**Background**

We make and sell toys, and want a radio-controlled toy robot for children from six years. It has a head, two arms and feet that look like crawler tracks. It drives, turns, dances, plays and records sound, and reacts to a hand held before its chest and to a touch on its head. The remote is a separate project.

We mould plastics and rubber, and run presses, die cutting, cold heading, painting and circuit board assembly. Outside firms supply castings, turned parts, springs, sheet metal, textiles, motors and cells.

**Goals**

- 200,000 robots a year.
- Factory cost of at most 9 euros without the remote, tooling included.
- At least 0.2 m/s on a hard floor.
- One hour of mixed play per charge.
- Crosses tile joints and rug edges 1.5 mm high, forwards and backwards.
- The head turns at least 40° each way. Each arm moves from 10° below level to 50° above. All hold their pose.
- Each fist holds an accessory of up to 25 g.

**Constraints**

- Gift box: 150 mm wide, 120 mm long and 155 mm high inside.
- Mass of at most 330 g.
- One rechargeable 3.7 V lithium cell, charged from a USB-C lead.
- Our accessories have round stems of 4.5 mm.
- EN 71-1 and EN IEC 62115 apply. The cell may be reached only with a tool, and the fastener must not come loose.
- A fist withstands a sideways or forward pull of 20 N.
- After a drop of 0.85 m on a hard floor the cell stays enclosed.
- A wheel that is held fast must do no damage. The child can switch the robot off on its body.
- Indoor use, with dust, hair and carpet fibres.

# The design

### What the floor and the child ask

I size the drive for the full 330 g, or 3.2 N. A wheel of 26 mm that climbs a 1.5 mm edge has its contact √(13² − 11.5²) = 6.1 mm ahead of its axle. Two wheels then need 3.2 × 6.1 / 2 = 9.8 mN m each. At a friction of 0.7 they slip at 0.7 × 1.6 × 13 = 15 mN m, so more than that is of little use.

An accessory of 25 g, 46 mm from the shoulder, asks 11 mN m. The arm itself, about 10 g at 27 mm, adds 3. The 20 N pull, taken at the fingertips 54 mm out, bends the shoulder with 1.08 N m.

### Tracks that only look like tracks

| Choice | Options | Outcome |
|---|---|---|
| Travel | running belts; two hidden wheels | Belts need sprockets, idlers and tension in each foot, and draw in hair. Wheels win on cost. |
| Motors | in the feet; end to end; side by side across the torso | Motor and shaft are 25 + 9 = 34 mm long, and a foot is 29 mm wide. End to end, each side grows by 9 mm, to 148 mm in all before the leads have any room, which is too tight for the box. Side by side gives 130 mm. |
| Arms and head | servos; posed by hand | 14 mN m needs no motor. Friction holds it, with no gears to strip. |

The wheels run in arches in the inner sides of the pods, 77 mm apart. Ribbed black treads are fixed in the pods. Small rollers sit 28.4 mm ahead of the axle and 43.8 mm behind it, 1.2 mm above the floor. Were they level with the tyres, a front roller on a 1.5 mm edge would lift the tyres by 1.5 × 43.8 / 72.2 = 0.9 mm. With the lift, the tyres keep the floor up to 1.2 × 72.2 / 43.8 = 1.98 mm. The price is a rock of about two degrees.

### From 8,200 rpm to a walking pace

A brushed 130-size motor is cheap and runs from one cell. I expect 0.52 mN m at 8,200 rpm behind its transistor bridge, and 1.45 mN m at stall.

Two equal stages for 48:1 would need a wheel of 8 × 6.9 = 55 teeth. At module 0.5 that is 28 mm across, larger than the road wheel. Three stages, 8:32, 9:36 and 10:30, also give 48:1, and their largest wheel is about 18 mm.

| At each wheel | Needed | Available |
|---|---|---|
| Torque | 9.8 mN m | 0.52 × 48 × 0.73 = 18 mN m; 50 at stall |
| Speed | 0.2 m/s | 171 rpm × π × 26 mm = 0.23 m/s |

At stall the last mesh carries 50 / 7.5 = 6.7 N. On a face of 2.3 mm, with a form factor of 0.3, that is 6.7 / (2.3 × 0.5 × 0.3) = 19 MPa, against about 60 at which acetal yields. Rated load gives 7, against about 25 in fatigue. Gear plate and wheel housing are acetal too, so the 2.5 mm steel axle runs in them without bushes. The bearing ends 0.5 mm short of the wheel's middle plane, inside the dished hub, so the wheel hardly overhangs.

Both sides use the same gear case, plate, housing and gears: the right side is the left turned half round.

### Joints that hold by rubber

The torso splits through the shoulder axis and the head through the neck axis, so closing the shells traps both joints. A 1.5 mm O-ring, squeezed by 0.3 mm, brakes each one. I estimate 55 mN m for a dry shoulder, against the 14 needed, and 45 for the greased neck.

The hollow shoulder peg is 7.8 mm thick and swells to 9.8 at its root. There the pull gives 1,080 N mm / 89 mm³ = 12 MPa. A straight peg would see about 25.

Two lugs stop the neck at 45° each way, so that the wires inside cannot be twisted off.

### Shells, and what their moulds ask

| Pieces | Material | Process |
|---|---|---|
| Head, torso and pod shells, cover, arms, neck, trim, treads, gear case, hubs, button, speaker clamp | ABS | injection moulded; cover then tapped, button painted silver |
| Gears, gear plates, wheel housings, rollers | acetal | injection moulded |
| Lens, eye rings | PC | injection moulded |
| Tyres; microphone sleeve | TPE; silicone | moulded |
| Axles | C10C steel | headed from wire, knurled, zinc plated |
| Touch plate | copper | stamped |
| Cell pad, speaker seal | foam | die cut |
| Boards | FR4 | etched, reflowed |

At 200,000 a year every plastic piece earns its mould. Shell walls are 1.8 mm. Head and torso draw front to back, pods and arms sideways. The gates of the second gear, output gear and rollers lie in pits 0.5 mm deep, so a stub cannot rub.

The eye mask holds lens and visor from behind, through three tabs 8.2 mm wide with two gussets each, for falls on the face.

Motors, speaker, cell, switch, sensors, plugs, O-rings and pins are bought. The 43 thread-forming screws share one diameter and three lengths.

### Power, and wires through a neck that turns

The cell holds 500 mAh. Motors at 1 A each, sound at 0.3, logic at 0.15 and eyes at 0.07 add up to 2.5 A, below the 3 A of its protection board. A shunt limits each motor to 1 A, and the controller cuts one that draws over 0.65 A for a second. The chest button shuts off both bridges without help from the controller.

Seven fine wires pass through the neck's 9 mm bore with 60 mm of slack. Seven more join the chest board to the main board. No plug fits the socket of another kind of lead on its board. Arms and pods need no wires.

The cell lies in a bay behind a cover with two tabs and one captive screw. The USB-C socket opens into the same bay.

### Building it, and getting back in

1. Close the gear cases over the motors. Add gears, wheels and main board.
2. Build the face into the head front, and the speaker into the rear. Close the head round the neck.
3. Fit bib, button, sensors and chest board in the torso front. Lay in drive, arms, head and collar, and screw on the rear.
4. Close each pod on the bench, push it over its wheel, and screw it on from below.
5. Plug in the cell and close the cover.

For service, unplug the cell first. The pods come off by three screws each, and the torso then opens by six.

### Check against the brief

| Target | Verdict |
|---|---|
| Box 150 × 120 × 155 mm | met: 130 × about 106 × 139, with the fists at their furthest |
| 330 g | met by estimate: 295 g; to be weighed |
| 0.2 m/s | met by calculation: 0.23 |
| One hour of play | to be tested. 500 mAh allows a mean of 0.5 A; both motors at rated load would draw about 0.9. The mean over a set pattern of play has to be worked out; above 0.5 A, the robot needs a larger cell |
| 1.5 mm edge | missed when the robot rocks toward the edge: torque and tyre contact suffice, but the tread ribs ahead of the roller then stand under 1 mm up and strike it. From each roller outward, front and rear, the ribs must be cut back until they clear 1.5 mm in that pose, and so must those just inside each roller, which hang too low once the wheels stand on the edge; the crossing is then to be tested |
| Head 40° each way | met with the arms level or lower: 45°; a raised fist stops an ear earlier |
| Arms −10° to 50° | −11.5° to 58.5° with the head ahead; missed with the head fully turned, when an ear stands in the thumb's path, and with an accessory that rises more than 8 mm above the fist, for at 50° the ear is that near. The cure for both is arms set further out, so I ask the buyer: is it enough that head and arms reach their full range one at a time, and the arms with empty fists? |
| Poses hold, with 25 g | 14 mN m against an estimated 55; to be tested |
| 4.5 mm stems | missed for plain stems: the 4.6 mm bore is loose and open below, so they fall through unless the accessory rests on a shoulder. A floor must close the bore; the stem's length then sets how high the accessory stands |
| 20 N pull | root of the peg met by calculation: 12 MPa, or about 22 with the notch of its 0.5 mm fillet, against some 40 for ABS. Not shown for the ring groove, which is only 7.2 mm thick and has sharp corners: its share of the bending has to be worked out. Bearing ribs and arm seam to be tested |
| 0.85 m drop | to be tested |
| Cell behind a tool, captive fastener | met in play; missed during charging, when the cover is off |
| 3.7 V cell, USB-C | met, but charging means unscrewing the cover, which leaves the cell open to a child. The cover needs a walled opening over the socket, so that it stays on; the plug's reach has to be tried. The model below still lacks this and the changes to tread ribs and fists; all three hold up its release |
| Held wheel | current limit and cut-off provided; to be tested |
| Switch on the body | met: chest button |
| Turns, dances, plays and records sound, reacts to hand and touch | two separately driven wheels, speaker, microphone, infrared sensors and touch plate provided; to be tested |
| EN 71-1, EN IEC 62115 | to be tested |
| Dust, hair, carpet fibres | to be tested: the gears are closed in, but the axles have no seals |
| 200,000 a year | not shown: the ring grooves of the shoulder pegs, the grooves behind the ears, and the upright holes in pods, gear cases, wheel housings and lower treads, among others, need slides in their moulds. Tool layouts have to be worked out, and cycle times tested |
| 9 euros | not costed: pieces, labour and tooling have to be added up before release. Fixed treads, hand-posed joints, moulded bearings and shared drive pieces serve it |

The brakes rely on rubber squeezed by only 0.3 mm, so moulding tolerance and wear will shift the feel of the joints. Their torque at both ends of the tolerance has still to be worked out, and then measured on worn rings.

design.py (build123d, millimetres) builds the pieces and their assembly, and ends with product, the parts list, where each made piece names the folder of its shop programs. Its other words: bodies: what moves as one, the first standing still; joins: how the copies of a body hold; joints: a tree, each at 0 in the pose drawn; stops: copies that meet at the end of a range; couples: gears, screws, belts and cables; followers: pushed along until they touch; rolls: how it runs on the floor; cables: drawn only; order: each copy with the way it comes from, and how far; show: about six seconds of the product at work; along: threaded on before the wire is fixed; yearly: how many are made in a year; spec: the ratings, loads, sizes and flows of such a product; turn: leaves its place by turning; drives: what moves each axis; tools: tool points with their payload. Part 1 of 3:

FILE: design.py
"""Radio-controlled toy robot: moulded shells, two hidden drive wheels, and a head and arms that are posed by hand."""
import math
from collections import namedtuple
from functools import cache

from build123d import *


# ---- Mouldings and screws
WALL = 1.8
RIB = 1.3
DRAFT = 0.6  # degrees, on ribs, bosses and bores
SEAM = 0.1  # gap round an inlay
PAST = 1  # how far a body is drawn past its parting before it is trimmed
GROOVE_W, GROOVE_DEPTH = 0.5, 0.3  # panel lines
SCREW_D, SCREW_HEAD_D, SCREW_HEAD_H = 2.3, 4.4, 1.9  # thread-forming pan head
PILOT_D, CLEAR_D, BOSS_D = 1.84, 2.5, 4.6
WELL_D, WELL_TUBE_D, WELL_FLOOR = 4.9, 7.2, 1.6
NEST = 0.8  # a boss enters the facing well this far, and locates the shells
BOARD_T = 1.2
GATE_SINK, GATE_PIT_D, GATE_PIT_WALL = 0.5, 1.8, 0.5  # on a face that runs or slides, the gate lies in a pit or on a flat

# ---- Head: its origin lies on the neck axis, level with the ears
HEAD_Z = 106
HEAD_ROWS = [  # x, underside, top, front, back, fullness
    (0, -22.8, 27.9, 29.7, 29.2, 2.3), (8, -22.7, 27.3, 28.8, 28.7, 2.3), (16, -22.1, 25, 26.6, 27.4, 2.3),
    (24, -20.8, 21.5, 22.7, 24.6, 2.3), (32, -18, 16.8, 17.9, 20, 2.2), (39.5, -14.2, 14, 13.9, 14.2, 2)]
HEAD_HALF = 39
TEMPLE = [(25, 9.5, 8.9), (HEAD_HALF + PAST, 7.6, 7)]  # x, radius and height of the centre: the raised fairing over each ear
CREST_FLARE = [(7, 25.5, 4), (17, 20.5, 4)]  # likewise: the shell sweeps up to each side of the crest
TEMPLE_SCOOP = [(24.8, 22.5), (26.8, 19.1, 1.5), (33.5, 16.9), (33.5, 22.5)]  # x and z, the hollow above each fairing
HEAD_SCREWS = [(22, 15), (27.5, -13)]
VISOR = [(0, 11.7), (11, 11.2), (20.4, 9.7), (28.4, 6.7), (32.3, 3.5), (33.7, -0.3), (32.2, -4.6), (28, -8.4), (22.5, -10.6), (15, -11.8), (8.3, -11.2), (4.7, -9.5), (2.4, -7.4), (0, -6.4)]
VISOR_FLANGE = [(0, 12.9), (11, 12.4), (21, 10.9), (29, 7.9), (33.4, 4.3), (34.9, -0.3), (33.2, -5.4), (28.7, -9.5), (22.9, -11.8), (15, -13), (8, -12.4), (3.5, -9.8), (0, -8.4)]
LENS = [(0, 5.6), (5.5, 6.3), (11, 7.6), (16.3, 7.8), (21.6, 6.2), (25.1, 3.3), (26.4, 0), (24.6, -3.9), (20.4, -6.9), (14.8, -8.3), (10, -7.8), (6, -6.3), (2.9, -4.7), (0, -4)]
LENS_R, LENS_FRONT = 66, -31.2  # the goggles curve about an upright axis
LENS_STEP, LENS_T, LENS_FLANGE, RING_SEAT = 0.8, 1.9, 0.55, 1.1
GOGGLE_RIM, GOGGLE_PROUD = 1.35, 0.4
EYE_X, EYE_Z, EYE_D, PUPIL_D = 14, -0.3, 11.6, 7.4
MASK_T, MASK_BACK = 1.4, -13.6
MASK_SCREWS = [(14, 15.6), (-14, 15.6), (0, -11.6)]
MASK_TAB_W, MASK_TAB_END, GUSSET_X, GUSSET_L, GUSSET_H = 8.2, 2.7, 3.3, 7, 5.5  # the tabs that hold mask, lens and visor against a blow on the face
EYE_BOARD_W, EYE_BOARD_H, EYE_SCREW_X = 52, 16, 23
EAR_D, EAR_TOP_D, EAR_H, EAR_DISH_D, EAR_DISH, EAR_HUB_D, EAR_HUB_H = 27, 20.6, 3.4, 16, 1, 6.8, 4.9
EAR_SPOKES, EAR_RINGS, EAR_MESH = 24, (5, 6.5), 0.5
EAR_NECK_D, EAR_FLAT, EAR_FLANGE_D = 19, 17.4, 22
CREST_PLAN = [(0, -23.3), (4.6, -21.6), (7.6, -16), (9, -8), (9.4, 0), (9, 8), (7.6, 16), (4.6, 21.6), (0, 23.3)]
CREST_FOOT, CREST_CAP = (15, 14.2, 27.5), (34, 6.2, 15.2)  # height, half width and half length of the sloping sides
CREST_TOP = [(-24, 27.6), (-4, 32.4), (4, 32.2), (13, 29.6), (25, 20.5)]  # a flat touch pad, then an arc down the back
CREST_HEM, CREST_TAB_Z, CREST_WALL = 17.9, 24, 1.5
TOUCH_D, TOUCH_T, TOUCH_Y = 9, 0.3, -9
GRILLE_Z, SPEAKER_SLOTS, SLOT_PITCH, SLOT_W = 2.2, (7.5, 17, 19.6, 17, 7.5), 4.3, 1.9
SPEAKER_Z, SPEAKER_SEAT, SPEAKER_LIP, SPEAKER_SCREW_X, CLAMP_T = 1, 21, 18.6, 19, 1.3
SEAL_BORE, SEAL_T, SEAL_SQUEEZED = 22, 1, 0.7  # the foam ring before the speaker

# ---- Neck
NECK_FOOT_D, NECK_TOP_D, NECK_TOP = 30.2, 28.4, 86.6
NECK_PANEL_W, NECK_PANEL_TOP = 20, 80
NECK_BOTTOM, DECK_Z, DECK_T, NECK_GROOVE_D, NECK_BORE_D, NECK_KEY = 66.9, 68.4, 2.2, 27.6, 24.8, 5
SPIGOT_H, SPIGOT_FLANGE_D, WIRE_BORE_D = 1.9, 18, 9
WING_X, WING_Y, WING_T, RAIL_X, RAIL_END = 22.2, (-9, 0.8), 2.8, (19.6, 24), -2.9  # a wing on each side of the neck slides into a rail of the torso front
TONGUE_W, TONGUE_Y, TONGUE_Z, LEDGE_Y, LEDGE_T = 20, (11, 21.3), (63.6, 66.6), 17.5, 1.7  # its tongue lies under a ledge of the torso rear
NECK_LUG_W, NECK_LUG_R, NECK_STOP_X, NECK_TURN = 4.4, 12.2, (5.6, 8.6), 45
RING_CORD, RING_STRETCH, RING_SQUEEZE = 1.5, 0.2, 0.3  # the O-rings that brake the shoulders (dry, about 55 mN m) and the neck (greased, about 45 mN m)
NECK_RING, SHOULDER_RING = 13, 7  # their bores

# ---- Torso: the origin lies on the floor under the neck. A dome is: parting, way, depth, half width, waist, up, down, fullness
TORSO_SEAM = 9
CHEST = (TORSO_SEAM, -1, 39.3, 35.5, 49.8, 27.6, 42.8, (3.9, 1.7, 4.7, 2), (3.1, 5.2))
BACK = (TORSO_SEAM, 1, 25.7, 35.5, 49.8, 27.6, 42.8, (4.4, 4.4, 2.2, 3), (3.1, 5.2))
BIB_DOME = (0, -1, 30.5, 33.5, 50, 32.5, 42, (2.6, 1.2, 4.7, 2), (2.1, 4))
COLLAR_DOME = (0, 1, 33, 33.5, 50, 32.5, 42, (6, 2.6, 4.7, 2), (2.1, 4))
BIB_WALL, BIB_DRAFT, COLLAR_WALL = 2, 1, 1.2
BIB = [(0, 42.8), (3.8, 43), (6.6, 44.2), (7.8, 47), (8.4, 51.5), (9.1, 56), (10.5, 59.7), (12.9, 63.1), (16.8, 67.4), (20.1, 71.5), (21.3, 75), (21.4, 80), (20.5, 85), (12, 89), (0, 90)]
BIB_PLATE = [(0, 55), (8, 55), (12.2, 63.5, 1), (8.2, 70.2, 2.5), (0, 70.2)]
BIB_VENT = [(13.6, 65.2, 0.4), (16.3, 71.6, 0.7), (10.8, 71.2, 0.7)]
BIB_VENT_BARS, BIB_VENT_PITCH = 4, 1.2
BIB_TAB_X, BIB_TAB_Z = (17.2, 21.9), (68.6, 70.4)  # takes the gate, under the shell
COLLAR_PLAN = [(0, -2), (21.3, -2), (21.2, 13, 9), (11, 19.8, 22), (0, 19.8)]
COLLAR_TAB_X, COLLAR_TAB_W, COLLAR_TAB_Z, COLLAR_TAB_END, COLLAR_TAB_GRIP = 14, 5, (68.7, 70.3), 21.3, 2  # two tabs that lie in notched ribs of the back
CHEST_LINES = [
    [(0, 31.5), (8, 31.8), (14.2, 32.5), (17.5, 34.2), (19, 38), (19.4, 45), (20.1, 52), (21.6, 57.8), (23.6, 62.5), (26.7, 66.6), (29.2, 69.8), (31.5, 72.6)],
    [(0, 25.9), (10, 26.2), (16.3, 26.8), (20.5, 28.5), (22.8, 32.3), (23.6, 39.7), (24, 48.8), (24.8, 55.3), (26.4, 60.4), (28.7, 64.5), (31, 67.7), (33.5, 70.6)]]
FLANK_LINE = [(-14, 40), (-14, 50), (-11.7, 58.4), (-6.5, 62.8), (1.6, 65.6), (TORSO_SEAM, 66.5), (17, 66), (22, 63)]  # y and z, round the shoulder
BACK_LINE = [(30, 53.6), (28.3, 52.6), (28.3, 29), (33.5, 24.6)]
BACK_PANELS = [(16.3, 10.6, 19, 3), (13.5, 12.6, 16.8, 1.8)]  # half width, bottom, top and corner of the two outlines under the cover
TORSO_SCREWS = [(24.7, 69.5, TORSO_SEAM), (31.4, 50, TORSO_SEAM), (20, 16.3, -4)]  # x, z, and the y at which boss and well meet
SHOULDER_Z, SHOULDER_BOSS_D, SHOULDER_FACE = 57.5, 12.4, 36.6
PEG_D, PEG_PLAY, PEG_FLANGE_D, PEG_BORE_D, SHOULDER_RIB_X, SHOULDER_RIB_H = 8, 0.2, 11.4, 4, 26.1, 12.6
PEG_ROOT_D, PEG_TAPER, PEG_FILLET = 10, (30.5, 34), 0.5  # the peg swells toward its root, where a pull on the fist bends it most
BUTTON_Z, BUTTON_D, BUTTON_FACE = 50.2, 10.8, -31.2
BUTTON_SEAT, BUTTON_FLANGE_D, BUTTON_KEY, BUTTON_TRAVEL, BUTTON_PLAY = -27.9, 12.8, 2, 0.25, 0.3  # the play keeps the bib from pressing the switch
SENSOR_Z, SENSOR_PITCH, SENSOR_D, SENSOR_BORE_D = 37.2, 9.5, 7, 5.1
MIC_HOLE_Z, MIC_HOLE_W, MIC_HOLE_H = 63.6, 1.5, 2.6
MIC_Z, MIC_SEAT, MIC_SLEEVE_D = 61.5, -21.9, 8
CHEST_BOARD_Y, LUG_T = -18.5, 1.5
BIB_SCREW, SENSOR_SCREW, BIB_POST = (14.5, 53), (17, 39), ((7.1, 11), (52, 59))
CHEST_BOARD = [(0, 32), (20.5, 32, 2), (20.5, 56.5, 2), (8.5, 56.5, 1.5), (8.5, 66, 2), (0, 66)]
COVER = [(0, 21.6), (26.5, 21.6, 4), (26.5, 62, 8), (19, 69.5, 6), (4.5, 69.5, 1), (4.5, 79), (0, 79)]
COVER_SCREW_Z, COVER_SCREW_Y, COVER_FLOOR = 71.8, 26.2, 1.2
CAPTIVE_D, CAPTIVE_PITCH, CAPTIVE_L, CAPTIVE_HEAD, CAPTIVE_WAIST = 2, 0.4, 5, (4, 1.6), (1.45, 2)  # the cover's screw: its waist floats in a tapped hole of the cover
INSERT_D, INSERT_L, INSERT_BOSS_D, INSERT_SEAT_D = 3, 4, 6.4, 6  # the brass nut that it goes into
SCOOP = [(25, 54), (29.8, 59, 2), (29.2, 63, 2), (22.5, 65)]
SCOOP_FLOOR = 26
BAY_FLOOR, BAY_LEDGE, COVER_TAB_X, COVER_TAB_W, COVER_TAB_H = 23, 1.2, 12, 6, 1.4
BAY_RIM_W, BAY_RIM_Y = 1.7, 25.8  # the wall of the bay steps out behind the rebate for the cover, to join the shell
CELL_PORT, USB_PORT = (14, 60.5, 9), (13.4, 58.5, 7.4)  # width, level and height of the windows in the bay for the cell's plug and for a USB-C plug
GATE_LAND_Z, GATE_LAND_W, GATE_LAND_L = 6.9, 21, 5.8  # a flat in the seam of the underside takes the gates
CELL_Z, CRADLE_H = 40.5, 5  # the cell lies flat on the floor of the bay
PAD_Z, PAD_W, PAD_H, PAD_R, PAD_T, PAD_SQUEEZE = 44, 26, 14, 2, 5, 1.2  # soft foam on the cover: squeezed by a quarter to a third, and under a half when the cell has swollen

# ---- Arms: the origin lies on the shoulder axis, in the seam of the arm
ARM_X, RIGHT_ARM_RAISED = 41.6, 11
ARM_LOWEST, ARM_HIGHEST = -11.5, 58.5  # where the arm meets the pod and the head
BALL_R, BALL_OUT, STUB_D = 7.5, 9.8, 11.2
UPPER_ARM = ((-0.3, -3, 4.4), (-5.8, -9.2, 4.6))  # y, z and radius at its two ends
FOREARM_ROWS = [  # y, underside, top, inner side, outer side
    (-1.5, -12, -5.6, 2.6, 3.8), (-7, -14.8, -2.8, 4.6, 7.4), (-13, -15.9, -0.8, 5.8, 9.6), (-19.5, -15.9, 0.6, 6.5, 10), (-26, -15, 0.8, 6.7, 8.8), (-32, -13.8, 0.2, 6.3, 7)]
ARM_PAD = [(-31, -10.5, 1), (-17.5, -13.6, 6), (-10.5, -7.5, 5), (-15.5, -1.6, 5), (-31, -3.5, 1)]
ARM_PAD_PROUD = 0.9
WRIST_D, WRIST_Z = 10, -6.5
PALM = [(-35, -13.6, 5), (-50.4, -14.2, 3.5), (-50.4, 2, 3.5), (-35, 1.2, 5)]
PALM_IN, PALM_OUT = 5.6, 6.3
FINGERS = [(-7, -44.4, 2.4), (-6.8, -53.8, 2.6), (-0.8, -54.3, 20), (5.4, -53.5, 3.4), (6.5, -44.6, 2.4)]  # x and y
FINGER_TOP, FINGER_PITCH, FINGER_T = -0.7, 3.75, 4.3
THUMB = [(-38.4, -0.2, 1.8), (-50.8, 0, 2.2), (-50.8, -8.6, 2), (-46, -8.6, 2), (-45.4, -4.6, 1), (-38.4, -4.2, 1.8)]
THUMB_IN = 9
FIST_BORE_Y, FIST_BORE_D, FIST_RING_D, FIST_RING_TOP = -45.4, 4.6, 7.6, 2.7
ARM_PEGS, ARM_PEG_D = [(-12, -8.4), (-26, -7)], 2

# ---- Drive: the origin lies midway between the wheels; its right side is its left side turned half round
AXLE_Y, WHEEL_D, WHEEL_GAP = 4, 26, 0.7  # the tyre grows by 0.2 when it is stretched on
BLOCK_IN, POD_IN = 28.2, 35.6
BLOCK = [(0, -10.7), (16, -10.7, 1), (18.4, -6.5, 3), (18.4, 4, 2), (15.8, 6.5, 2), (15.8, 14.6, 3), (6.5, 21.6, 3), (0, 21.6)]
MODULE, PRESSURE_ANGLE, TOOTH_CLEARANCE = 0.5, 20, 0.25
PINION_FORM, WHEEL_FORM = (0.5, 1.3, 0), (-0.5, 0.7, 0.08)  # shift and addendum in modules, and backlash: a contact ratio of 1.2 or more with all play taken up
STAGES = [(8, 32), (9, 36), (10, 30)]  # teeth of pinion and wheel, from the motor on: 48 to 1
MOTOR_AT, MOTOR_FACE = (8.4, 19), 19
PINION_X, FIRST_X, SECOND_X, OUTPUT_X = (21.2, 25.1), (22.3, 24.7, 28), (25.5, 27.6, 32.2), (29.8, 32.1)  # faces of the gears
PAN_FLOORS, PAN_RADII, PAN_DRAFT, CASE_WALL, END_PLAY = (20.7, 25.3), (3.4, 8.9, 9.9), 1, 1.2, 0.2
PLATE_T, WEB_X, BEARING_END = 1.3, 32.4, 38.2
PIN_D, PIN_LENGTHS, PIN_TIPS, PIN_SPARE, GEAR_PLAY = 1.5, (10, 12), (29.3, 33.8), (0.4, 0.7), 0.05  # each pin is pressed in until its tip stands here; the spare depth takes its tolerance
PIN_SEAT_END, PIN_SEAT_FLOOR = 34, 0.6  # the blind hole for the second pin in the wheel housing
AXLE_D, AXLE_L, RUN, PRESS = 2.5, 15, 0.08, 0.04
CASE_SCREW, BOARD_POST = (12.2, 11.6), (20, 5.5)
CASE_EARS = [((13, 32.5), (11.7, 28.7), PAN_FLOORS[0]), ((12.7, 1.6), (13.2, 9.8), 11)]  # above and below the motors: place, foot of its web, and length
EAR_WEB = 3.4
LEAD_SLOT = (-9.4, -4.4), 13  # width and length of the slot for the motor's leads
POD_MOUNTS = [(42, 16, -3.6), (42, -16, -3.6), (48, 0, 16.1)]  # a screw from below draws a boss of the closed pod down on a tab of the housing
MOUNT_TAB_W, MOUNT_TAB_T, MOUNT_BOSS_H, MOUNT_END = 4.3, 2.2, 5.8, 2.7
POD_DOWEL, POD_DOWEL_D = (7, 17.4), 2
TYRE_X, TYRE_W, RIM_D, BEAD_W, BEAD_H, TYRE_GROOVES = 35.2, 7, 21, 1.4, 0.4, 24

# ---- Boards: places of sockets, lamps and wire holes on each
MAIN_BOARD_W, MAIN_BOARD_L, MAIN_BOARD_Z, LEAD_NOTCH_X, LEAD_NOTCH_W = 47, 35, 42.5, 18.5, 3.4
HEAD_SOCKET, CHEST_SOCKET, MOTOR_SOCKET, CELL_SOCKET, USB_SOCKET = (0, -2), (0, -8.4), (14.5, 0), (8.2, 11.4), (-10.5, 14.1)
AERIAL_AT, MOTOR_WIRE_D = (-21, -13.5), 0.8  # the motor leads are thin-walled AWG 26
LOOM_WAYS, WIRE_D, POWER_WIRE_D, WIRE_HOLE_D, PIN_HOLE_D, CELL_PIN_HOLE_D, LEAD_HOLE_D = 7, 0.7, 1, 0.8, 0.75, 0.95, 0.9
CHEST_LOOM_Z, EYE_LAMP_OFFSET = 56, 3.2
EYE_SOCKET, SPEAKER_SOCKET, TOUCH_SOCKET = (0, -4), (-6, 3.4), (5.5, 3.4)

# ---- Pods: the origin lies on the floor, in the seam, beside the wheel
POD_X = 51
POD = [(-13.5, 37.3, 8), (-26, 31.4, 80), (-41.6, 18.4, 5.2), (-35.8, 4, 5.2), (51, 4, 5.2), (56.4, 17.4, 5.2), (37, 37.3, 6)]  # y and z
POD_SHOULDER, POD_OUT, POD_BEVEL, POD_BLEND, POD_INNER_EDGE = 10.4, 14, 4.9, 3, 2.6
POD_CROWN_Z, POD_CROWN_R = 15, 95
POD_SCREWS = [(-32, 13.8), (41.5, 14.2)]
POD_VENTS = [((-9.9, 30.5), (-23.6, 20.8)), ((-8.5, 28.2), (-18.9, 20.8)), ((-7.1, 25.9), (-14.2, 20.8)), ((-5.7, 23.5), (-9.5, 20.8))]
POD_VENT_W = 1.1
POD_PANELS = [[(2.5, 30.4, 1), (28, 30.4, 1.5), (30.4, 24.9, 1.5), (-0.2, 24.9, 1)], [(1.5, 20.2, 1), (22.5, 20.2, 1), (24.4, 16.6, 1), (-0.5, 16.6, 1)]]
POD_LINE, POD_LINE_BREAK = [(-35.6, 28), (-26.4, 18.7), (43, 18.7), (52.5, 25.5)], (-19, 29)  # on the inner face it is broken by wheel housing and fairing
POD_NOTCH = [(-18.4, 2), (-14.2, 10.2, 1.5), (24.8, 10.2, 1.5), (29, 2)]
POD_FAIRING, FAIRING_STEP = [(18.7, 14, 1), (27, 14, 2.5), (24, 34, 2.5), (18.7, 34, 1)], 2.2  # closes the gap to the torso in two steps
TREAD_IN, TREAD_OUT, TREAD_T, TREAD_PITCH, LUG_H, LUG_W = -13.3, 9, 1.8, 3.8, 1.5, 2.6
UPPER_TREAD, UPPER_LUGS = (-11.8, 35), 14
LOWER_TREAD_TOP = 13.2
UPPER_EYES, LOWER_EYES, TREAD_PEG_D, TREAD_EYE_D = [(-5.4, 32.8), (28.6, 32.8)], [(-21.4, 7.9), (33, 7.9)], 2.4, 5.2
ROLLERS, ROLLER_D, ROLLER_W = (-28.4, 43.8), 8, 3
ROLLER_LIFT, ROLLER_PIN_D, ROLLER_PIN_L = 1.2, 2, 20  # the lift keeps the tyres on the floor while the rollers climb an edge of 2 mm

# ---- Bought parts
SPEAKER_D, SPEAKER_H, SPEAKER_RIM, SPEAKER_RIM_H, SPEAKER_TRAY, SPEAKER_FLOOR, SPEAKER_CUP, SPEAKER_VENT, SPEAKER_PADS = 28, 5, 2, 0.6, 2.6, 22, 13.5, 2.2, 2.7
MIC_D, MIC_H, MIC_CLOTH_D, MIC_STANDOFF = 6, 2.7, 4.4, 0.2
SWITCH_W, SWITCH_H, SWITCH_BODY_H, SWITCH_BUTTON_D, SWITCH_SPAN, SWITCH_LEGS = 6, 7, 3.5, 3.5, 9, 4.5
LED_D, LED_H, LED_FLANGE_D, LED_STANDOFF, LEAD_PITCH, LEAD_L = 5, 8.6, 5.8, 2, 2.54, 2  # T-1 3/4 case
CELL_W, CELL_H, CELL_T, CELL_BOARD = 37, 25, 6, 4  # 602535 pouch with its protection board
MOTOR_D, MOTOR_FLATS, MOTOR_BODY, MOTOR_CAP, MOTOR_TABS, MOTOR_TAB_PITCH = 20.1, 15.1, 25, 5, 3, 13.2  # 130 size
MOTOR_SHAFT_D, MOTOR_SHAFT_L, MOTOR_BOSS_D, MOTOR_BOSS_H = 2, 9, 6.1, 1.6
USB_W, USB_T, USB_L, USB_MOUTH, USB_TONGUE, USB_DEPTH = 8.94, 3.16, 6.8, (8.34, 2.56), (6.69, 0.7), 6.2  # USB Type-C receptacle
USB_LEG_X, USB_LEG_YS, USB_LEG_SLOT = 4.32, (-3, 0.8), (0.6, 1.2)
Jst = namedtuple("Jst", "name amps pitch end width height floor mated offset lip side_mouth")  # JST plugs and sockets
XH, PH, SH = Jst("XH", 3, 2.5, 2.45, 6.1, 7, 1.8, 9.8, 0, 0.5, 7.6), Jst("PH", 2, 2, 1.95, 4.5, 6, 1.8, 8, -0.55, 0.5, 0), Jst("SH", 1, 1, 1.5, 2.9, 4.25, 1.3, 6.3, 0.45, 0, 0)
ZH = Jst("ZH", 1, 1.5, 1.5, 3.5, 4.5, 1.6, 5.6, -0.45, 0.5, 0)  # a low plug: the wings of the neck slide in over it and its leads
LEADS = {"Cell": (XH, 3), "Loom": (PH, LOOM_WAYS), "Motor": (ZH, 2), "Head lead": (SH, LOOM_WAYS), "Speaker": (PH, 2), "Touch": (SH, 2)}  # no plug fits the socket of another kind of lead on its board


# ---- Drawing tools. Outlines are lists of corners (u, v, radius); across X they read y and z, across Y x and z, across Z x and y.
def spot(axis, u, v, w):
    return Vector(*{"X": (w, u, v), "Y": (u, w, v), "Z": (u, v, w)}[axis])


def slope(degrees):
    return math.tan(math.radians(degrees))


def paired(points):
    """Each point and its mirror image."""
    return [(side * p[0], *p[1:]) for p in points for side in (1, -1)]


def whole(half, smooth=False):
    """A closed outline from its right half."""
    return [*(half if smooth else half[1:-1]), *[(-p[0], *p[1:]) for p in half[-2:0:-1]]]


def oblong(u0, u1, v0, v1, radius=0):
    return [(u0, v0, radius), (u1, v0, radius), (u1, v1, radius), (u0, v1, radius)]


def shifted(points, by, closed=True):
    """The line that runs beside the points, that far to their right."""
    flat = [Vector(p[0], p[1]) for p in points]
    ways = [(b - a).normalized() for a, b in zip(flat, flat[1:] + flat[:1])]
    if not closed:
        ways[-1] = ways[-2]
    out = []
    for k, (p, after) in enumerate(zip(points, ways)):
        before = ways[k - 1] if closed or k else after
        step = (before + after).cross(Vector(0, 0, 1)) * (by / (1 + before.dot(after)))
        radius = p[2] if len(p) > 2 else 0
        out.append((p[0] + step.X, p[1] + step.Y, radius and max(radius + math.copysign(1, before.cross(after).Z) * by, 0.15)))
    return out


def grown(points, by):
    area = sum(a[0] * b[1] - b[0] * a[1] for a, b in zip(points, points[1:] + points[:1]))
    return shifted(points, by if area > 0 else -by)


def strip(points, width):
    """The outline of a band along the points."""
    return shifted(points, width / 2, False) + shifted(points, -width / 2, False)[::-1]


def slot(a, b, width):
    """The outline of a round-ended slot, whose ends are centred on a and b."""
    reach = width / 2 / math.dist(a, b)
    ends = [tuple(p[i] + (p[i] - q[i]) * reach for i in (0, 1)) for p, q in ((a, b), (b, a))]
    return [(u, v, width * 0.42) for u, v, _ in strip(ends, width)]


def contour(axis, points, w, smooth=False):
    """A closed wire: a spline through the points, or lines with rounded corners."""
    at = [spot(axis, p[0], p[1], w) for p in points]
    if smooth:
        return Wire([Edge.make_spline(at, periodic=True)])
    corners = []
    for k, (p, here) in enumerate(zip(points, at)):
        back, on = (at[k - 1] - here).normalized(), (at[(k + 1) % len(at)] - here).normalized()
        radius, half = p[2] if len(p) > 2 else 0, math.acos(max(back.dot(on), -1)) / 2
        middle = here + (back + on).normalized() * (radius / math.sin(half) - radius) if radius else here
        corners.append((here + back * (radius / math.tan(half)), middle, here + on * (radius / math.tan(half)), radius))
    edges = []
    for (start, middle, end, radius), following in zip(corners, corners[1:] + corners[:1]):
        if radius:
            edges.append(Edge.make_three_point_arc(start, middle, end))
        edges.append(Edge.make_line(end, following[0]))
    return Wire(edges)


def prism(axis, points, start, end, draft=0, grow=0, smooth=False):
    """The outline, grown, drawn from start to end along the axis; it narrows on the way by the draft."""
    first = contour(axis, grown(points, grow), start, smooth)
    if not draft:
        return Solid.extrude(Face(first), spot(axis, 0, 0, end - start))
    return Solid.make_loft([first, contour(axis, grown(points, grow - abs(end - start) * slope(draft)), end, smooth)], ruled=True)


def band(axis, points, width, start, end):
    """A smooth band along the points, drawn from start to end: the cutter of a panel line."""
    sides = [[spot(axis, u, v, start) for u, v, _ in shifted(points, by, False)] for by in (width / 2, -width / 2)]
    rim = Wire([Edge.make_spline(sides[0]), Edge.make_line(sides[0][-1], sides[1][-1]), Edge.make_spline(sides[1]), Edge.make_line(sides[1][0], sides[0][0])])
    return Solid.extrude(Face(rim), spot(axis, 0, 0, end - start))


def peg(axis, at, d, start, end, draft=0):
    """A round of diameter d at start, which narrows toward end by the draft."""
    plane = Plane(spot(axis, at[0], at[1], start), x_dir=spot(axis, 0.6, 0.8, 0), z_dir=spot(axis, 0, 0, end - start))
    length = abs(end - start)
    return Solid.make_cone(d / 2, d / 2 - length * slope(draft), length, plane) if draft else Solid.make_cylinder(d / 2, length, plane)


def block(x, y, z):
    return Solid.make_box(abs(x[1] - x[0]), abs(y[1] - y[0]), abs(z[1] - z[0]), Plane((min(x), min(y), min(z))))


def lathe(axis, at, profile):
    """A round body from corners (radius, place along the axis, corner radius)."""
    centre, along = spot(axis, at[0], at[1], 0), spot(axis, 0, 0, 1)
    plane = Plane(centre, x_dir=spot(axis, 0.6, 0.8, 0), z_dir=spot(axis, 0.6, 0.8, 0).cross(along))
    return Solid.revolve(plane * Face(contour("Z", profile, 0)), 360, Axis(centre, along))


def pilot(axis, at, mouth, end):
    """The hole for a thread-forming screw, with its lead-in."""
    way = math.copysign(1, end - mouth)
    return lathe(axis, at, [(0, mouth - way), (SCREW_D / 2 + 0.05, mouth - way), (SCREW_D / 2 + 0.05, mouth), (PILOT_D / 2, mouth + way * 0.4), (PILOT_D / 2 - abs(end - mouth) * slope(DRAFT), end), (0, end)])


def well(axis, at, joint, way, reach=45):
    """Nest, clearance hole and counterbore for a screw whose boss ends at joint."""
    seat, nest, far = joint + way * WELL_FLOOR, BOSS_D / 2 + 0.08, joint + way * reach
    return lathe(axis, at, [(0, joint - way * 2), (nest + 0.2, joint - way * 2), (nest + 0.2, joint - way * NEST), (nest, joint - way * (NEST - 0.3)), (nest, joint), (CLEAR_D / 2, joint),
                            (CLEAR_D / 2, seat), (WELL_D / 2 - 0.1, seat), (WELL_D / 2 - 0.1 + reach * slope(DRAFT), far), (0, far)])


def gate_place(bore_d):
    return (bore_d + GATE_PIT_D) / 2 + GATE_PIT_WALL, 0


def gate_pit(bore_d, face=0, grow=0):
    """Beside the bore of a gear or roller: keeps the stub of the gate below its thrust face."""
    return peg("Z", gate_place(bore_d), GATE_PIT_D + 2 * grow, face, face + GATE_SINK + grow, 10)


def ring_seat(bore):
    """The diameter of the eye that squeezes an O-ring."""
    return bore + RING_STRETCH + 2 * (RING_CORD - RING_SQUEEZE)


def bulge(turn, fullness):
    """A point of the unit superellipse: fullness 2 is round, 5 nearly square."""
    c, s = math.cos(turn), math.sin(turn)
    r = (abs(c) ** fullness + abs(s) ** fullness) ** (-1 / fullness)
    return c * r, s * r


def ring_of(points):
    return Wire([Edge.make_spline(points, periodic=True, parameters=list(range(len(points) + 1)))])


@cache
def dome(sizes, inset=0):
    """A half body that narrows from its parting to a crown, lofted through superellipses."""
    seam, way, depth, half, waist, up, down, (side_n, top_n, bottom_n, crown_n), fullness = sizes
    rings = []
    for s in (-0.1, 0, *[(1 - f ** crown_n) ** (1 / 3) for f in (0.9993, 0.994, 0.978, 0.945, 0.89, 0.81, 0.71, 0.6, 0.48, 0.36, 0.24, 0.12)]):
        size = lambda full, n: (full - inset - slope(1.2) * depth * s) * (1 - max(s, 0) ** n) ** (1 / crown_n)
        units = [bulge((k + 0.5) * math.pi / 16 - math.pi / 2, fullness[not 8 <= k < 24]) for k in range(32)]
        rings.append(ring_of([Vector(size(half, side_n) * u, seam + way * (depth - inset) * s, waist + v * (size(up, top_n) if v > 0 else size(down, bottom_n))) for u, v in units]))
    return Solid.make_loft(rings)


def inset_rows(rows, wall, signs):
    """The rows of the room inside a lofted body: each size moves in by the wall, more where the body slopes."""
    out = []
    for k, row in enumerate(rows):
        a, b = rows[max(k - 1, 0)], rows[min(k + 1, len(rows) - 1)]
        out.append((row[0], *[row[i] - sign * wall * math.hypot(1, (b[i] - a[i]) / (b[0] - a[0])) for i, sign in enumerate(signs, 1)], *row[5:]))
    return out


def beyond(axis, place, way):
    """All that lies on one side of a parting."""
    return prism(axis, oblong(-150, 150, -150, 150), place, place + way * 150)


def layer(axis, start, end):
    return prism(axis, oblong(-150, 150, -150, 150), start, end)


def rib(axis, u, v, tip, root, draft=DRAFT):
    """A wall that thickens from its tip to its root."""
    return prism(axis, oblong(*u, *v), tip, root, -draft)


# ---- Head
@cache
def head_loft(way, inset=0):
    """The front (-1) or rear (1) of the head, lofted from ear to ear."""
    rings = []
    for x, low, high, front, back, fullness in inset_rows([(-r[0], *r[1:]) for r in HEAD_ROWS[:0:-1]] + HEAD_ROWS, inset, (-1, 1, 1, 1)):
        depth, units = front if way < 0 else back, [bulge(k * math.pi / 14, fullness) for k in range(15)]
        units = [(1, -units[1][1]), *units, (-1, -units[1][1])]
        points = [Vector(x, way * depth * v, (high + low) / 2 + ((high - low) / 2 - slope(1.2) * depth * v) * u) for u, v in units]
        rings.append(Wire([Edge.make_spline(points, parameters=list(range(len(points)))), Edge.make_line(points[-1], points[0])]))
    return Solid.make_loft(rings)


def between_ears(way, inset=0):
    half, reach = HEAD_HALF - inset, 40
    return prism("Z", whole([(0, -way * reach), (half + reach * slope(DRAFT), -way * reach), (half - reach * slope(DRAFT), way * reach), (0, way * reach)]), -reach, reach)


def swelling(rows, side):
    """A cone along x that stands a little proud of the head."""
    return Solid.make_loft([Wire.make_circle(r, Plane((side * x, 0, z), x_dir=(0, 0.6, -0.8), z_dir=(1, 0, 0))) for x, r, z in rows], ruled=True)


def neck_level(z):
    return z - HEAD_Z


def crest_plan(start, end, grow):
    return prism("Z", whole(CREST_PLAN, True), start, end, DRAFT, grow, True)


def neck_recess(way, grow=0):
    """The round recess under the head; its ceiling falls away from the parting, for draft."""
    top = neck_level(NECK_TOP) + grow
    return peg("Z", (0, 0), NECK_TOP_D + 0.9 + 2 * grow, -30, top + 1) & prism("X", [(-way * 20, -31), (way * 20, -31), (way * 20, top - 6 * slope(DRAFT)), (-way * 20, top + 34 * slope(DRAFT))], -20, 20)


def head_shell(way, posts):
    """What both halves of the head share: wall, temples, ear holes, neck deck with its stop, and the seat of the crest."""
    deck_top, far = neck_level(NECK_TOP + SPIGOT_H) - SEAM, way * 32
    flank = [(x, way * (x * slope(NECK_TURN) + NECK_LUG_W / 2 / math.cos(math.radians(NECK_TURN)))) for x in (NECK_STOP_X[0], NECK_STOP_X[1] + PAST)]
    deck = prism("Y", oblong(-16.2, 16.2, -30, deck_top), -way * PAST, far, -DRAFT)
    stop = rib("Y", (-NECK_STOP_X[1], NECK_STOP_X[1]), (deck_top - 1, deck_top + DECK_T), way * NECK_STOP_X[0], far) - peg("Z", (0, 0), SPIGOT_FLANGE_D + 0.6, -30, 0)
    stop &= prism("Z", whole([(0, flank[0][1]), *flank, (flank[1][0], far + way), (0, far + way)]), -30, 0)  # each flank lies flat on a lug of the neck
    shelves = [rib("Y", (x - RIB / 2, x + RIB / 2), (CREST_HEM - 1.5, CREST_HEM - 0.15), way * 17, far) for x in (-4, 4)]
    with BuildPart() as room:
        add(head_loft(way, WALL))
        add(between_ears(way, WALL), mode=Mode.INTERSECT)
        for feature in (deck, stop, *shelves, *posts):
            add(feature, mode=Mode.SUBTRACT)
    with BuildPart() as shell:
        add(head_loft(way))
        add([swelling(rows, side) for rows in (TEMPLE, CREST_FLARE) for side in (1, -1)])
        add([prism("Y", [(side * x, *rest) for x, *rest in TEMPLE_SCOOP], -way * PAST, way * 12, -DRAFT) for side in (1, -1)], mode=Mode.SUBTRACT)
        add(between_ears(way), mode=Mode.INTERSECT)
        add(room.part, mode=Mode.SUBTRACT)
        add(beyond("Y", 0, -way), mode=Mode.SUBTRACT)
        add([neck_recess(way), crest_plan(CREST_HEM, 36, SEAM + 0.1)], mode=Mode.SUBTRACT)
        add(peg("Z", (0, 0), ring_seat(NECK_RING), -30, deck_top + 1), mode=Mode.SUBTRACT)
        add([ear_neck(side * (HEAD_HALF - WALL - 1), side * (HEAD_HALF + 1), SEAM) for side in (1, -1)], mode=Mode.SUBTRACT)
    return shell.part


def ear_neck(start, end, grow=0):
    """Round, with a flat before and behind that keys the ear."""
    return peg("X", (0, 0), EAR_NECK_D + 2 * grow, start, end) & layer("Y", -EAR_FLAT / 2 - grow, EAR_FLAT / 2 + grow)


def stay(at, toward, tip, root, reach=9, width=1.1):
    """The rib that ties a boss to the wall beside it."""
    end = (at[0] + toward[0] * reach, at[1] + toward[1] * reach)
    return prism("Y", strip([at[:2], end], width), tip, root, -DRAFT)


@cache
def make_head_front():
    bosses = [peg("Y", at, BOSS_D, PAST, -32, -DRAFT) for at in paired(HEAD_SCREWS)]
    stays = [stay(at, (0, math.copysign(1, at[1])), -1, -32) for at in paired(HEAD_SCREWS)]
    mask_bosses = [peg("Y", at, BOSS_D, MASK_BACK - MASK_T, -32, -DRAFT) for at in MASK_SCREWS]
    with BuildPart() as head:
        add(head_shell(-1, bosses + stays + mask_bosses))
        add([peg("Y", at, BOSS_D - 0.1, -0.5, NEST) for at in paired(HEAD_SCREWS)])
        add([pilot("Y", at, NEST, -13 if at[1] > 0 else -11.5) for at in paired(HEAD_SCREWS)], mode=Mode.SUBTRACT)
        add([pilot("Y", at, MASK_BACK - MASK_T, MASK_BACK - MASK_T - (7.5 if at[1] < 0 else 5.4)) for at in MASK_SCREWS], mode=Mode.SUBTRACT)
        add(prism("Y", whole(VISOR, True), -12, -32, 1, SEAM + 0.2, True), mode=Mode.SUBTRACT)
    return head.part


def speaker_slots(grow=0):
    return [prism("Y", slot((-(length - SLOT_W) / 2, z), ((length - SLOT_W) / 2, z), SLOT_W), SPEAKER_SEAT + 1, 32, -1, grow - 0.1)
            for k, length in enumerate(SPEAKER_SLOTS) for z in [GRILLE_Z + (k - 2) * SLOT_PITCH]]


@cache
def make_head_rear():
    tubes = [peg("Y", at, WELL_TUBE_D, -PAST, 32, -DRAFT) for at in paired(HEAD_SCREWS)]
    stays = [stay(at, (0, math.copysign(1, at[1])), 1, 32) for at in paired(HEAD_SCREWS)]
    bosses = [peg("Y", at, BOSS_D, SPEAKER_LIP, 32, -DRAFT) for at in paired([(SPEAKER_SCREW_X, SPEAKER_Z)])]
    inner, outer = SPEAKER_D / 2 - SPEAKER_RIM + 0.6, SPEAKER_D / 2 + 0.15
    seat = lathe("Y", (0, SPEAKER_Z), [(inner, SPEAKER_SEAT), (outer, SPEAKER_SEAT), (outer + 0.1, SPEAKER_LIP), (outer + 1.1, SPEAKER_LIP), (outer + 1.3, 32), (inner - 0.2, 32)])
    with BuildPart() as head:
        add(head_shell(1, tubes + stays + bosses + [seat]))
        add([well("Y", at, NEST, 1) for at in paired(HEAD_SCREWS)], mode=Mode.SUBTRACT)
        add([pilot("Y", at, SPEAKER_LIP, SPEAKER_LIP + 5.4) for at in paired([(SPEAKER_SCREW_X, SPEAKER_Z)])], mode=Mode.SUBTRACT)
        add(speaker_slots(), mode=Mode.SUBTRACT)
    return head.part


@cache
def make_speaker_clamp():
    """Presses on the rim of the speaker; its back lies on z = 0."""
    height = SPEAKER_SEAT - SEAL_SQUEEZED - SPEAKER_RIM_H - 0.5 - SPEAKER_LIP + CLAMP_T
    with BuildPart() as clamp:
        with BuildSketch():
            Circle(SPEAKER_D / 2 + 0.6)
            SlotCenterToCenter(2 * SPEAKER_SCREW_X, BOSS_D + 1.4)
            with Locations(*paired([(SPEAKER_SCREW_X, 0)])):
                Circle(CLEAR_D / 2, mode=Mode.SUBTRACT)
        extrude(amount=CLAMP_T)
        Cylinder(SPEAKER_D / 2 - 0.1, height, align=(Align.CENTER, Align.CENTER, Align.MIN))
        Hole(SPEAKER_D / 2 - SPEAKER_RIM)
    return clamp.part


@cache
def make_speaker_seal():
    with BuildPart() as seal:
        with BuildSketch():
            Circle(SPEAKER_D / 2)
            Circle(SEAL_BORE / 2, mode=Mode.SUBTRACT)
        extrude(amount=SEAL_T)
    return seal.part


def goggle_curve(depth):
    """What lies behind the face of the lens by more than depth."""
    return Solid.make_cylinder(LENS_R - depth, 60, Plane((0, LENS_FRONT + LENS_R, -30), x_dir=(0, 1, 0)))


def goggles(grow, start=-33, end=MASK_BACK, draft=0):
    return prism("Y", whole(LENS, True), start, end, draft, grow, True)


@cache
def make_visor():
    with BuildPart() as visor:
        add(prism("Y", whole(VISOR, True), -12, -32, 1, 0.2, True) & head_loft(-1, -0.1))
        add(prism("Y", whole(VISOR_FLANGE, True), -11, -32, 0, 0, True) & head_loft(-1, WALL + 0.12))
        add(goggles(GOGGLE_RIM, -33, -17, -5.5) & goggle_curve(-GOGGLE_PROUD))
        add(head_loft(-1, WALL + 1.2), mode=Mode.SUBTRACT)
        add(goggles(0), mode=Mode.SUBTRACT)
        add(goggles(LENS_FLANGE + SEAM, draft=-DRAFT) & goggle_curve(LENS_STEP), mode=Mode.SUBTRACT)
    return visor.part


@cache
def make_lens():
    with BuildPart() as lens:
        add(goggles(-SEAM) & goggle_curve(0))
        add(goggles(LENS_FLANGE) & goggle_curve(LENS_STEP))
        add([goggle_curve(LENS_T), *[eye_gap(x, 0.05) & goggle_curve(RING_SEAT) for x in (EYE_X, -EYE_X)]], mode=Mode.SUBTRACT)
    return lens.part


def eye_gap(x, grow=0):
    return peg("Y", (x, EYE_Z), EYE_D + 2 * grow, -33, -20) - peg("Y", (x, EYE_Z), PUPIL_D - 2 * grow, -34, -19)


def mask_tab(x, z):
    """A tab, and a gusset on each side of the boss that it is screwed to."""
    way, face = math.copysign(1, z), MASK_BACK - MASK_T
    tab = prism("Y", oblong(x - MASK_TAB_W / 2, x + MASK_TAB_W / 2, 0, z + way * MASK_TAB_END, 2), face, MASK_BACK)
    wedge = prism("X", [(face, 0), (face, z + way), (face - GUSSET_H, z - way * GUSSET_L), (face - GUSSET_H, 0)], x - MASK_TAB_W, x + MASK_TAB_W)
    return [tab, *[stay((x + side * GUSSET_X, 0), (0, way), face - GUSSET_H, face, abs(z) + 2, RIB) & wedge for side in (1, -1)]]


@cache
def make_eye_mask():
    """A black cap behind the lens; a rib across each eye carries its pupil and backs the ring."""
    board_screws = paired([(EYE_SCREW_X, EYE_Z)])
    with BuildPart() as room:
        add(goggles(LENS_FLANGE - 1.15, end=MASK_BACK + PAST, draft=-DRAFT) & goggle_curve(LENS_T + MASK_T))
        add([rib("Y", (x - 0.55, x + 0.55), (-10, 10), -21.5, -32) for x in (EYE_X, -EYE_X)], mode=Mode.SUBTRACT)
        add([peg("Y", at, BOSS_D - 0.2, MASK_BACK, -32, -DRAFT) for at in board_screws], mode=Mode.SUBTRACT)
        add([stay(at, (math.copysign(1, at[0]), 0), MASK_BACK - 0.5, -32, 5) for at in board_screws], mode=Mode.SUBTRACT)
    with BuildPart() as mask:
        add(goggles(LENS_FLANGE - 0.05, draft=-DRAFT) & goggle_curve(LENS_T))
        for at in MASK_SCREWS:
            add(mask_tab(*at))
        add(room.part, mode=Mode.SUBTRACT)
        add([eye_gap(x, 0.05) - goggle_curve(LENS_T + MASK_T + 0.2) for x in (EYE_X, -EYE_X)], mode=Mode.SUBTRACT)
        add([peg("Y", at, CLEAR_D, -20, 0) for at in MASK_SCREWS], mode=Mode.SUBTRACT)
        add([pilot("Y", at, MASK_BACK, MASK_BACK - 7) for at in board_screws], mode=Mode.SUBTRACT)
    return mask.part


@cache
def make_eye_ring():
    with BuildPart() as ring:
        add(eye_gap(EYE_X, -0.05) & goggle_curve(RING_SEAT + 0.02))
        add(goggle_curve(LENS_T + MASK_T + 0.2), mode=Mode.SUBTRACT)
    return ring.part

@cache
def make_ear():
    """Its axis is x, and its base lies on x = 0."""
    neck_end, floor = -WALL - 0.25, EAR_H - EAR_DISH
    hollow = EAR_FLAT / 2 - 1.3
    with BuildPart() as ear:
        add(lathe("X", (0, 0), [(0, 0), (EAR_D / 2, 0), (EAR_D / 2 - 0.05, 0.8), (EAR_TOP_D / 2, EAR_H, 0.6), (EAR_DISH_D / 2 + 0.4, EAR_H, 0.3), (EAR_DISH_D / 2, floor),
                                (EAR_HUB_D / 2 + 0.2, floor), (EAR_HUB_D / 2, EAR_HUB_H, 0.5), (0, EAR_HUB_H)]))
        with BuildSketch(Plane.YZ.offset(floor)):
            for r in EAR_RINGS[::-1]:
                Circle(r + EAR_MESH / 2)
                Circle(r - EAR_MESH / 2, mode=Mode.SUBTRACT)
            with PolarLocations((EAR_DISH_D + EAR_HUB_D) / 4 + 0.1, EAR_SPOKES):
                Rectangle((EAR_DISH_D - EAR_HUB_D) / 2 + 0.4, EAR_MESH)
        extrude(amount=EAR_MESH - 0.1)
        add([ear_neck(neck_end, 0), peg("X", (0, 0), EAR_FLANGE_D, neck_end - 1.2, neck_end)])
        add(lathe("X", (0, 0), [(0, neck_end - 2), (hollow + 0.1, neck_end - 2), (hollow, floor - 1.4, 0.6), (1.9, floor - 1.4), (1.8, EAR_HUB_H - WALL), (0, EAR_HUB_H - WALL)]), mode=Mode.SUBTRACT)
    return ear.part


def crest_body(inset, hem):
    (y0, z0), (y1, z1), *arc = [(y, z - inset) for y, z in CREST_TOP]
    with BuildPart() as body:
        with BuildSketch(Plane.YZ):
            with BuildLine():
                Polyline((arc[-1][0], arc[-1][1] - inset / 2), (arc[-1][0], hem), (y0, hem), (y0, z0), (y1, z1))
                Spline((y1, z1), *arc[:-1], (arc[-1][0], arc[-1][1] - inset / 2))
            make_face()
        extrude(amount=20, both=True)
        add(Solid.make_loft([ring_of([Vector((w - inset * 1.1) * u, (l - inset * 1.2) * v, z) for u, v in (bulge(k * math.pi / 10, 2.4) for k in range(20))])
                             for z, w, l in ((CREST_FOOT[0] - 2, CREST_FOOT[1] + 0.8, CREST_FOOT[2] + 1.3), CREST_CAP)], ruled=True), mode=Mode.INTERSECT)
        add(crest_plan(CREST_HEM - 3, 36, 0.1 - inset * 0.9), mode=Mode.INTERSECT)
    return body.part


@cache
def make_crest():
    """Its hem stands on ribs of the head, and a tab on each side lies under the shell."""
    with BuildPart() as crest:
        add(crest_body(0, CREST_HEM))
        add(prism("Z", oblong(-12, 12, -3, 3, 1), CREST_TAB_Z - 1.4, CREST_TAB_Z))
        add(crest_body(CREST_WALL, CREST_HEM - PAST), mode=Mode.SUBTRACT)
    return crest.part


@cache
def make_touch_plate():
    with BuildPart() as plate:
        Cylinder(TOUCH_D / 2, TOUCH_T, align=(Align.CENTER, Align.CENTER, Align.MIN))
    return plate.part


# ---- Neck
def neck_cone(inset=0):
    return lathe("Z", (0, 0), [(0, NECK_BOTTOM), (NECK_FOOT_D / 2 - inset, NECK_BOTTOM), (NECK_TOP_D / 2 - inset, NECK_TOP - 0.6), (NECK_RING / 2 - 0.5, NECK_TOP), (0, NECK_TOP)])


def neck_bore(grow=0):
    return lathe("Z", (0, 0), [(0, TONGUE_Z[0] - 1), (NECK_BORE_D / 2 + grow, TONGUE_Z[0] - 1), (NECK_BORE_D / 2 - 0.4 + grow, NECK_TOP - 2.3 + grow, 1), (WIRE_BORE_D / 2 + 0.1 + grow, NECK_TOP - 1.9 + grow, 0.8),
                               (WIRE_BORE_D / 2 + grow, NECK_TOP + SPIGOT_H + DECK_T + 1), (0, NECK_TOP + SPIGOT_H + DECK_T + 1)])


def neck_wings(grow=0):
    """Thinnest at their leading edge, which enters the rails."""
    return prism("Y", oblong(-WING_X, WING_X, DECK_Z - 0.15 - WING_T, DECK_Z - 0.15, 0.5), WING_Y[1], WING_Y[0] - 2 * grow, DRAFT, grow)


def neck_tongue():
    """An apron that carries on the back of the neck, and the tongue at its foot."""
    apron = peg("Z", (0, 0), NECK_FOOT_D - 0.2, TONGUE_Z[0] + 0.5, NECK_BOTTOM + 0.5) & prism("Y", oblong(-TONGUE_W / 2 + 0.3, TONGUE_W / 2 - 0.3, 0, HEAD_Z), *TONGUE_Y, DRAFT)
    return apron + prism("Y", oblong(-TONGUE_W / 2, TONGUE_W / 2, *TONGUE_Z, 0.5), *TONGUE_Y, 1)


@cache
def make_neck():
    flange, half, groove, spigot = NECK_TOP + SPIGOT_H, NECK_PANEL_W / 2, NECK_GROOVE_D / 2, (NECK_RING + RING_STRETCH) / 2
    panel = [(-half, DECK_Z + 3), (-half, NECK_PANEL_TOP, 2), (half, NECK_PANEL_TOP, 2), (half, DECK_Z + 3)]
    with BuildPart() as neck:
        add(neck_cone())
        add(lathe("Z", (0, 0), [(groove, DECK_Z + 0.05), (groove + 2, DECK_Z - 0.2), (groove + 2, DECK_Z + DECK_T + 0.2), (groove, DECK_Z + DECK_T - 0.05)]), mode=Mode.SUBTRACT)
        add(block((-NECK_KEY / 2, NECK_KEY / 2), (-NECK_FOOT_D / 2 + 0.45, NECK_FOOT_D / 2 - 0.45), (DECK_Z - 0.5, DECK_Z + DECK_T + 0.5)))
        add(lathe("Z", (0, 0), [(0, NECK_TOP - 1), (spigot, NECK_TOP - 1), (spigot, flange), (SPIGOT_FLANGE_D / 2, flange + 0.2),
                                (SPIGOT_FLANGE_D / 2, flange + DECK_T - 0.1, 0.3), (0, flange + DECK_T + 0.7)]))
        add(block((-NECK_LUG_R, NECK_LUG_R), (-NECK_LUG_W / 2, NECK_LUG_W / 2), (flange, flange + DECK_T)))
        add([neck_wings(), neck_tongue()])
        add(neck_bore(), mode=Mode.SUBTRACT)
        add(prism("Y", strip(panel, GROOVE_W), -5, -20) - neck_cone(GROOVE_DEPTH), mode=Mode.SUBTRACT)
    return neck.part


# ---- Torso
def bib_outline(start, end, grow=0):
    """The V of the bib; it widens toward the back, so that the bib goes in from behind."""
    return prism("Y", whole(BIB, True), start, end, -BIB_DRAFT, grow + (start + 20) * slope(BIB_DRAFT), True)


def neck_clearance(grow=0):
    return lathe("Z", (0, 0), [(0, 60), (NECK_GROOVE_D / 2 + 0.08 + grow, 60), (NECK_GROOVE_D / 2 + 0.08 + grow, DECK_Z + DECK_T + 0.3 - grow), (NECK_FOOT_D / 2 + grow, DECK_Z + DECK_T + 0.3 - grow), (NECK_TOP_D / 2 + 0.15 + grow, NECK_TOP), (0, NECK_TOP)])


def key_notch(grow=0):
    """For the two keys of the neck: one in the bib, one in the collar."""
    return block((-NECK_KEY / 2 - SEAM - grow, NECK_KEY / 2 + SEAM + grow), (-NECK_FOOT_D / 2 + 0.3 - grow, NECK_FOOT_D / 2 - 0.3 + grow), (DECK_Z - 1 - grow, DECK_Z + DECK_T + 0.6 + grow))


def neck_deck(way):
    """The shelf that lies in the groove of the neck."""
    return prism("Y", oblong(-30, 30, DECK_Z + 0.15, DECK_Z + DECK_T - 0.15), -way * PAST, way * 26, -DRAFT)


def microphone_hole(grow=0):
    half = (MIC_HOLE_H - MIC_HOLE_W) / 2
    return prism("Y", slot((0, MIC_HOLE_Z - half), (0, MIC_HOLE_Z + half), MIC_HOLE_W), MIC_SEAT - 1.1 + grow, -33, -1, grow)


@cache
def make_bib():
    vents = [BIB_VENT, [(-u, *rest) for u, *rest in BIB_VENT]]
    (x, z), root, r = BIB_SCREW, BIB_POST[0][0] + 0.2, BOSS_D / 2 + 0.4
    lug_outline = [(root, z), (x - r, z - r, 2), (x + r, z - r, 2.4), (x + r, z + r, 2.4), (root, BIB_POST[1][1])]
    with BuildPart() as relief:  # what stays sunk round the raised plate
        add(prism("Y", oblong(-24, 24, 60, 86), 2, -33))
        add(prism("Y", whole(BIB_PLATE), -33, 3, -5), mode=Mode.SUBTRACT)
        add(dome(BIB_DOME, 0.5), mode=Mode.SUBTRACT)
    with BuildPart() as louvres:
        add([prism("Y", vent, -24, -10, 1.5, 0.2) for vent in vents])
        add([block((-20, 20), (-34, -9), (low, low + 0.55)) & dome(BIB_DOME, 0.8) for k in range(BIB_VENT_BARS) for low in [BIB_VENT[0][1] + 1.1 + k * BIB_VENT_PITCH]], mode=Mode.SUBTRACT)
        add(dome(BIB_DOME, 1.2), mode=Mode.SUBTRACT)
    with BuildPart() as room:
        add(dome(BIB_DOME, BIB_WALL + 0.3))
        add([neck_deck(-1), peg("Y", (0, BUTTON_Z), BUTTON_FLANGE_D + 2.6, BUTTON_SEAT + 2, -33, -1), peg("Y", (0, MIC_Z), MIC_SLEEVE_D, MIC_SEAT, -33, -1)], mode=Mode.SUBTRACT)
        add([rib("Y", [side * x for x in BIB_POST[0]], BIB_POST[1], CHEST_BOARD_Y, -33) for side in (1, -1)], mode=Mode.SUBTRACT)
    with BuildPart() as bib:
        add(dome(BIB_DOME))
        add([relief.part, louvres.part], mode=Mode.SUBTRACT)
        add(room.part, mode=Mode.SUBTRACT)
        add(bib_outline(-33, 0), mode=Mode.INTERSECT)
        add([prism("Y", [(side * u, *rest) for u, *rest in lug_outline], CHEST_BOARD_Y - LUG_T, CHEST_BOARD_Y) for side in (1, -1)])
        add(block(BIB_TAB_X, (-2.6, 0), BIB_TAB_Z))
        add([peg("Y", at, CLEAR_D, -21, -17) for at in paired([BIB_SCREW])], mode=Mode.SUBTRACT)
        add([neck_clearance(), key_notch()], mode=Mode.SUBTRACT)
        add([peg("Y", (0, BUTTON_Z), BUTTON_D + 0.4, -33, -20), button_flange(BUTTON_SEAT - BUTTON_PLAY, MIC_SEAT + 0.5, 0.15, -1)], mode=Mode.SUBTRACT)
        add([peg("Y", (0, MIC_Z), MIC_SLEEVE_D - 2.4, MIC_SEAT + 1, -23.2), microphone_hole()], mode=Mode.SUBTRACT)
    return bib.part


def collar_plan(grow=0):
    return prism("Z", whole(COLLAR_PLAN), DECK_Z - 4, 90, 0, grow)


def collar_body(inset):
    """The V of the bib, carried on round the back of the neck."""
    sides = prism("Y", whole(BIB, True), -PAST - inset / 2, 25, BIB_DRAFT, 20 * slope(BIB_DRAFT) - inset, True)
    level = DECK_Z + inset * (DECK_T - 0.3) / COLLAR_WALL
    floor = prism("X", [(-3, level), (25, level + 0.25), (25, 90), (-3, 90)], -30, 30)
    return dome(COLLAR_DOME, 0.5 + inset * 1.2) & sides & collar_plan(-inset) & floor


def collar_tab(side, grow=0):
    x = side * COLLAR_TAB_X
    return prism("Y", oblong(x - COLLAR_TAB_W / 2, x + COLLAR_TAB_W / 2, *COLLAR_TAB_Z), COLLAR_TAB_END + 2 * grow, COLLAR_TAB_END - 7, -DRAFT, grow)


@cache
def make_collar():
    with BuildPart() as collar:
        add(collar_body(0))
        add([collar_tab(side) for side in (1, -1)])
        add(collar_body(COLLAR_WALL), mode=Mode.SUBTRACT)
        add([beyond("Y", 0, -1), neck_clearance(), key_notch()], mode=Mode.SUBTRACT)
    return collar.part


def button_flange(start, end, grow=0, draft=0):
    key = prism("Y", oblong(-BUTTON_KEY / 2, BUTTON_KEY / 2, BUTTON_Z, BUTTON_Z + BUTTON_FLANGE_D / 2 + 0.9), start, end, draft, grow)
    return peg("Y", (0, BUTTON_Z), BUTTON_FLANGE_D + 2 * grow, start, end, draft) + key


@cache
def make_button():
    centre, r, stem_end = (0, BUTTON_Z), BUTTON_D / 2, CHEST_BOARD_Y - SWITCH_H
    with BuildPart() as button:
        add(lathe("Y", centre, [(0, BUTTON_FACE), (r - 0.05, BUTTON_FACE, 0.7), (r, BUTTON_SEAT), (0, BUTTON_SEAT)]))
        add(button_flange(BUTTON_SEAT, BUTTON_SEAT + 1.1) & beyond("Z", BUTTON_Z - BUTTON_FLANGE_D / 2 + GATE_SINK, 1))
        add(peg("Y", centre, BUTTON_D - 2.4, BUTTON_SEAT + 2, BUTTON_FACE + WALL, DRAFT), mode=Mode.SUBTRACT)
        add(peg("Y", centre, 2.6, stem_end, BUTTON_FACE + 1, -DRAFT))
        with BuildSketch(Plane.XZ.offset(-BUTTON_FACE)):  # the moulded power symbol
            with Locations(centre):
                Circle(3.5)
                Circle(2.7, mode=Mode.SUBTRACT)
            with Locations((0, BUTTON_Z + 3)):
                Rectangle(2.6, 3, mode=Mode.SUBTRACT)
            with Locations((0, BUTTON_Z + 1.4)):
                SlotOverall(4.4, 0.8, rotation=90)
        extrude(amount=-GROOVE_DEPTH, mode=Mode.SUBTRACT)
    return button.part


def sensor_places():
    return [(k * SENSOR_PITCH, SENSOR_Z) for k in (-1, 0, 1)]
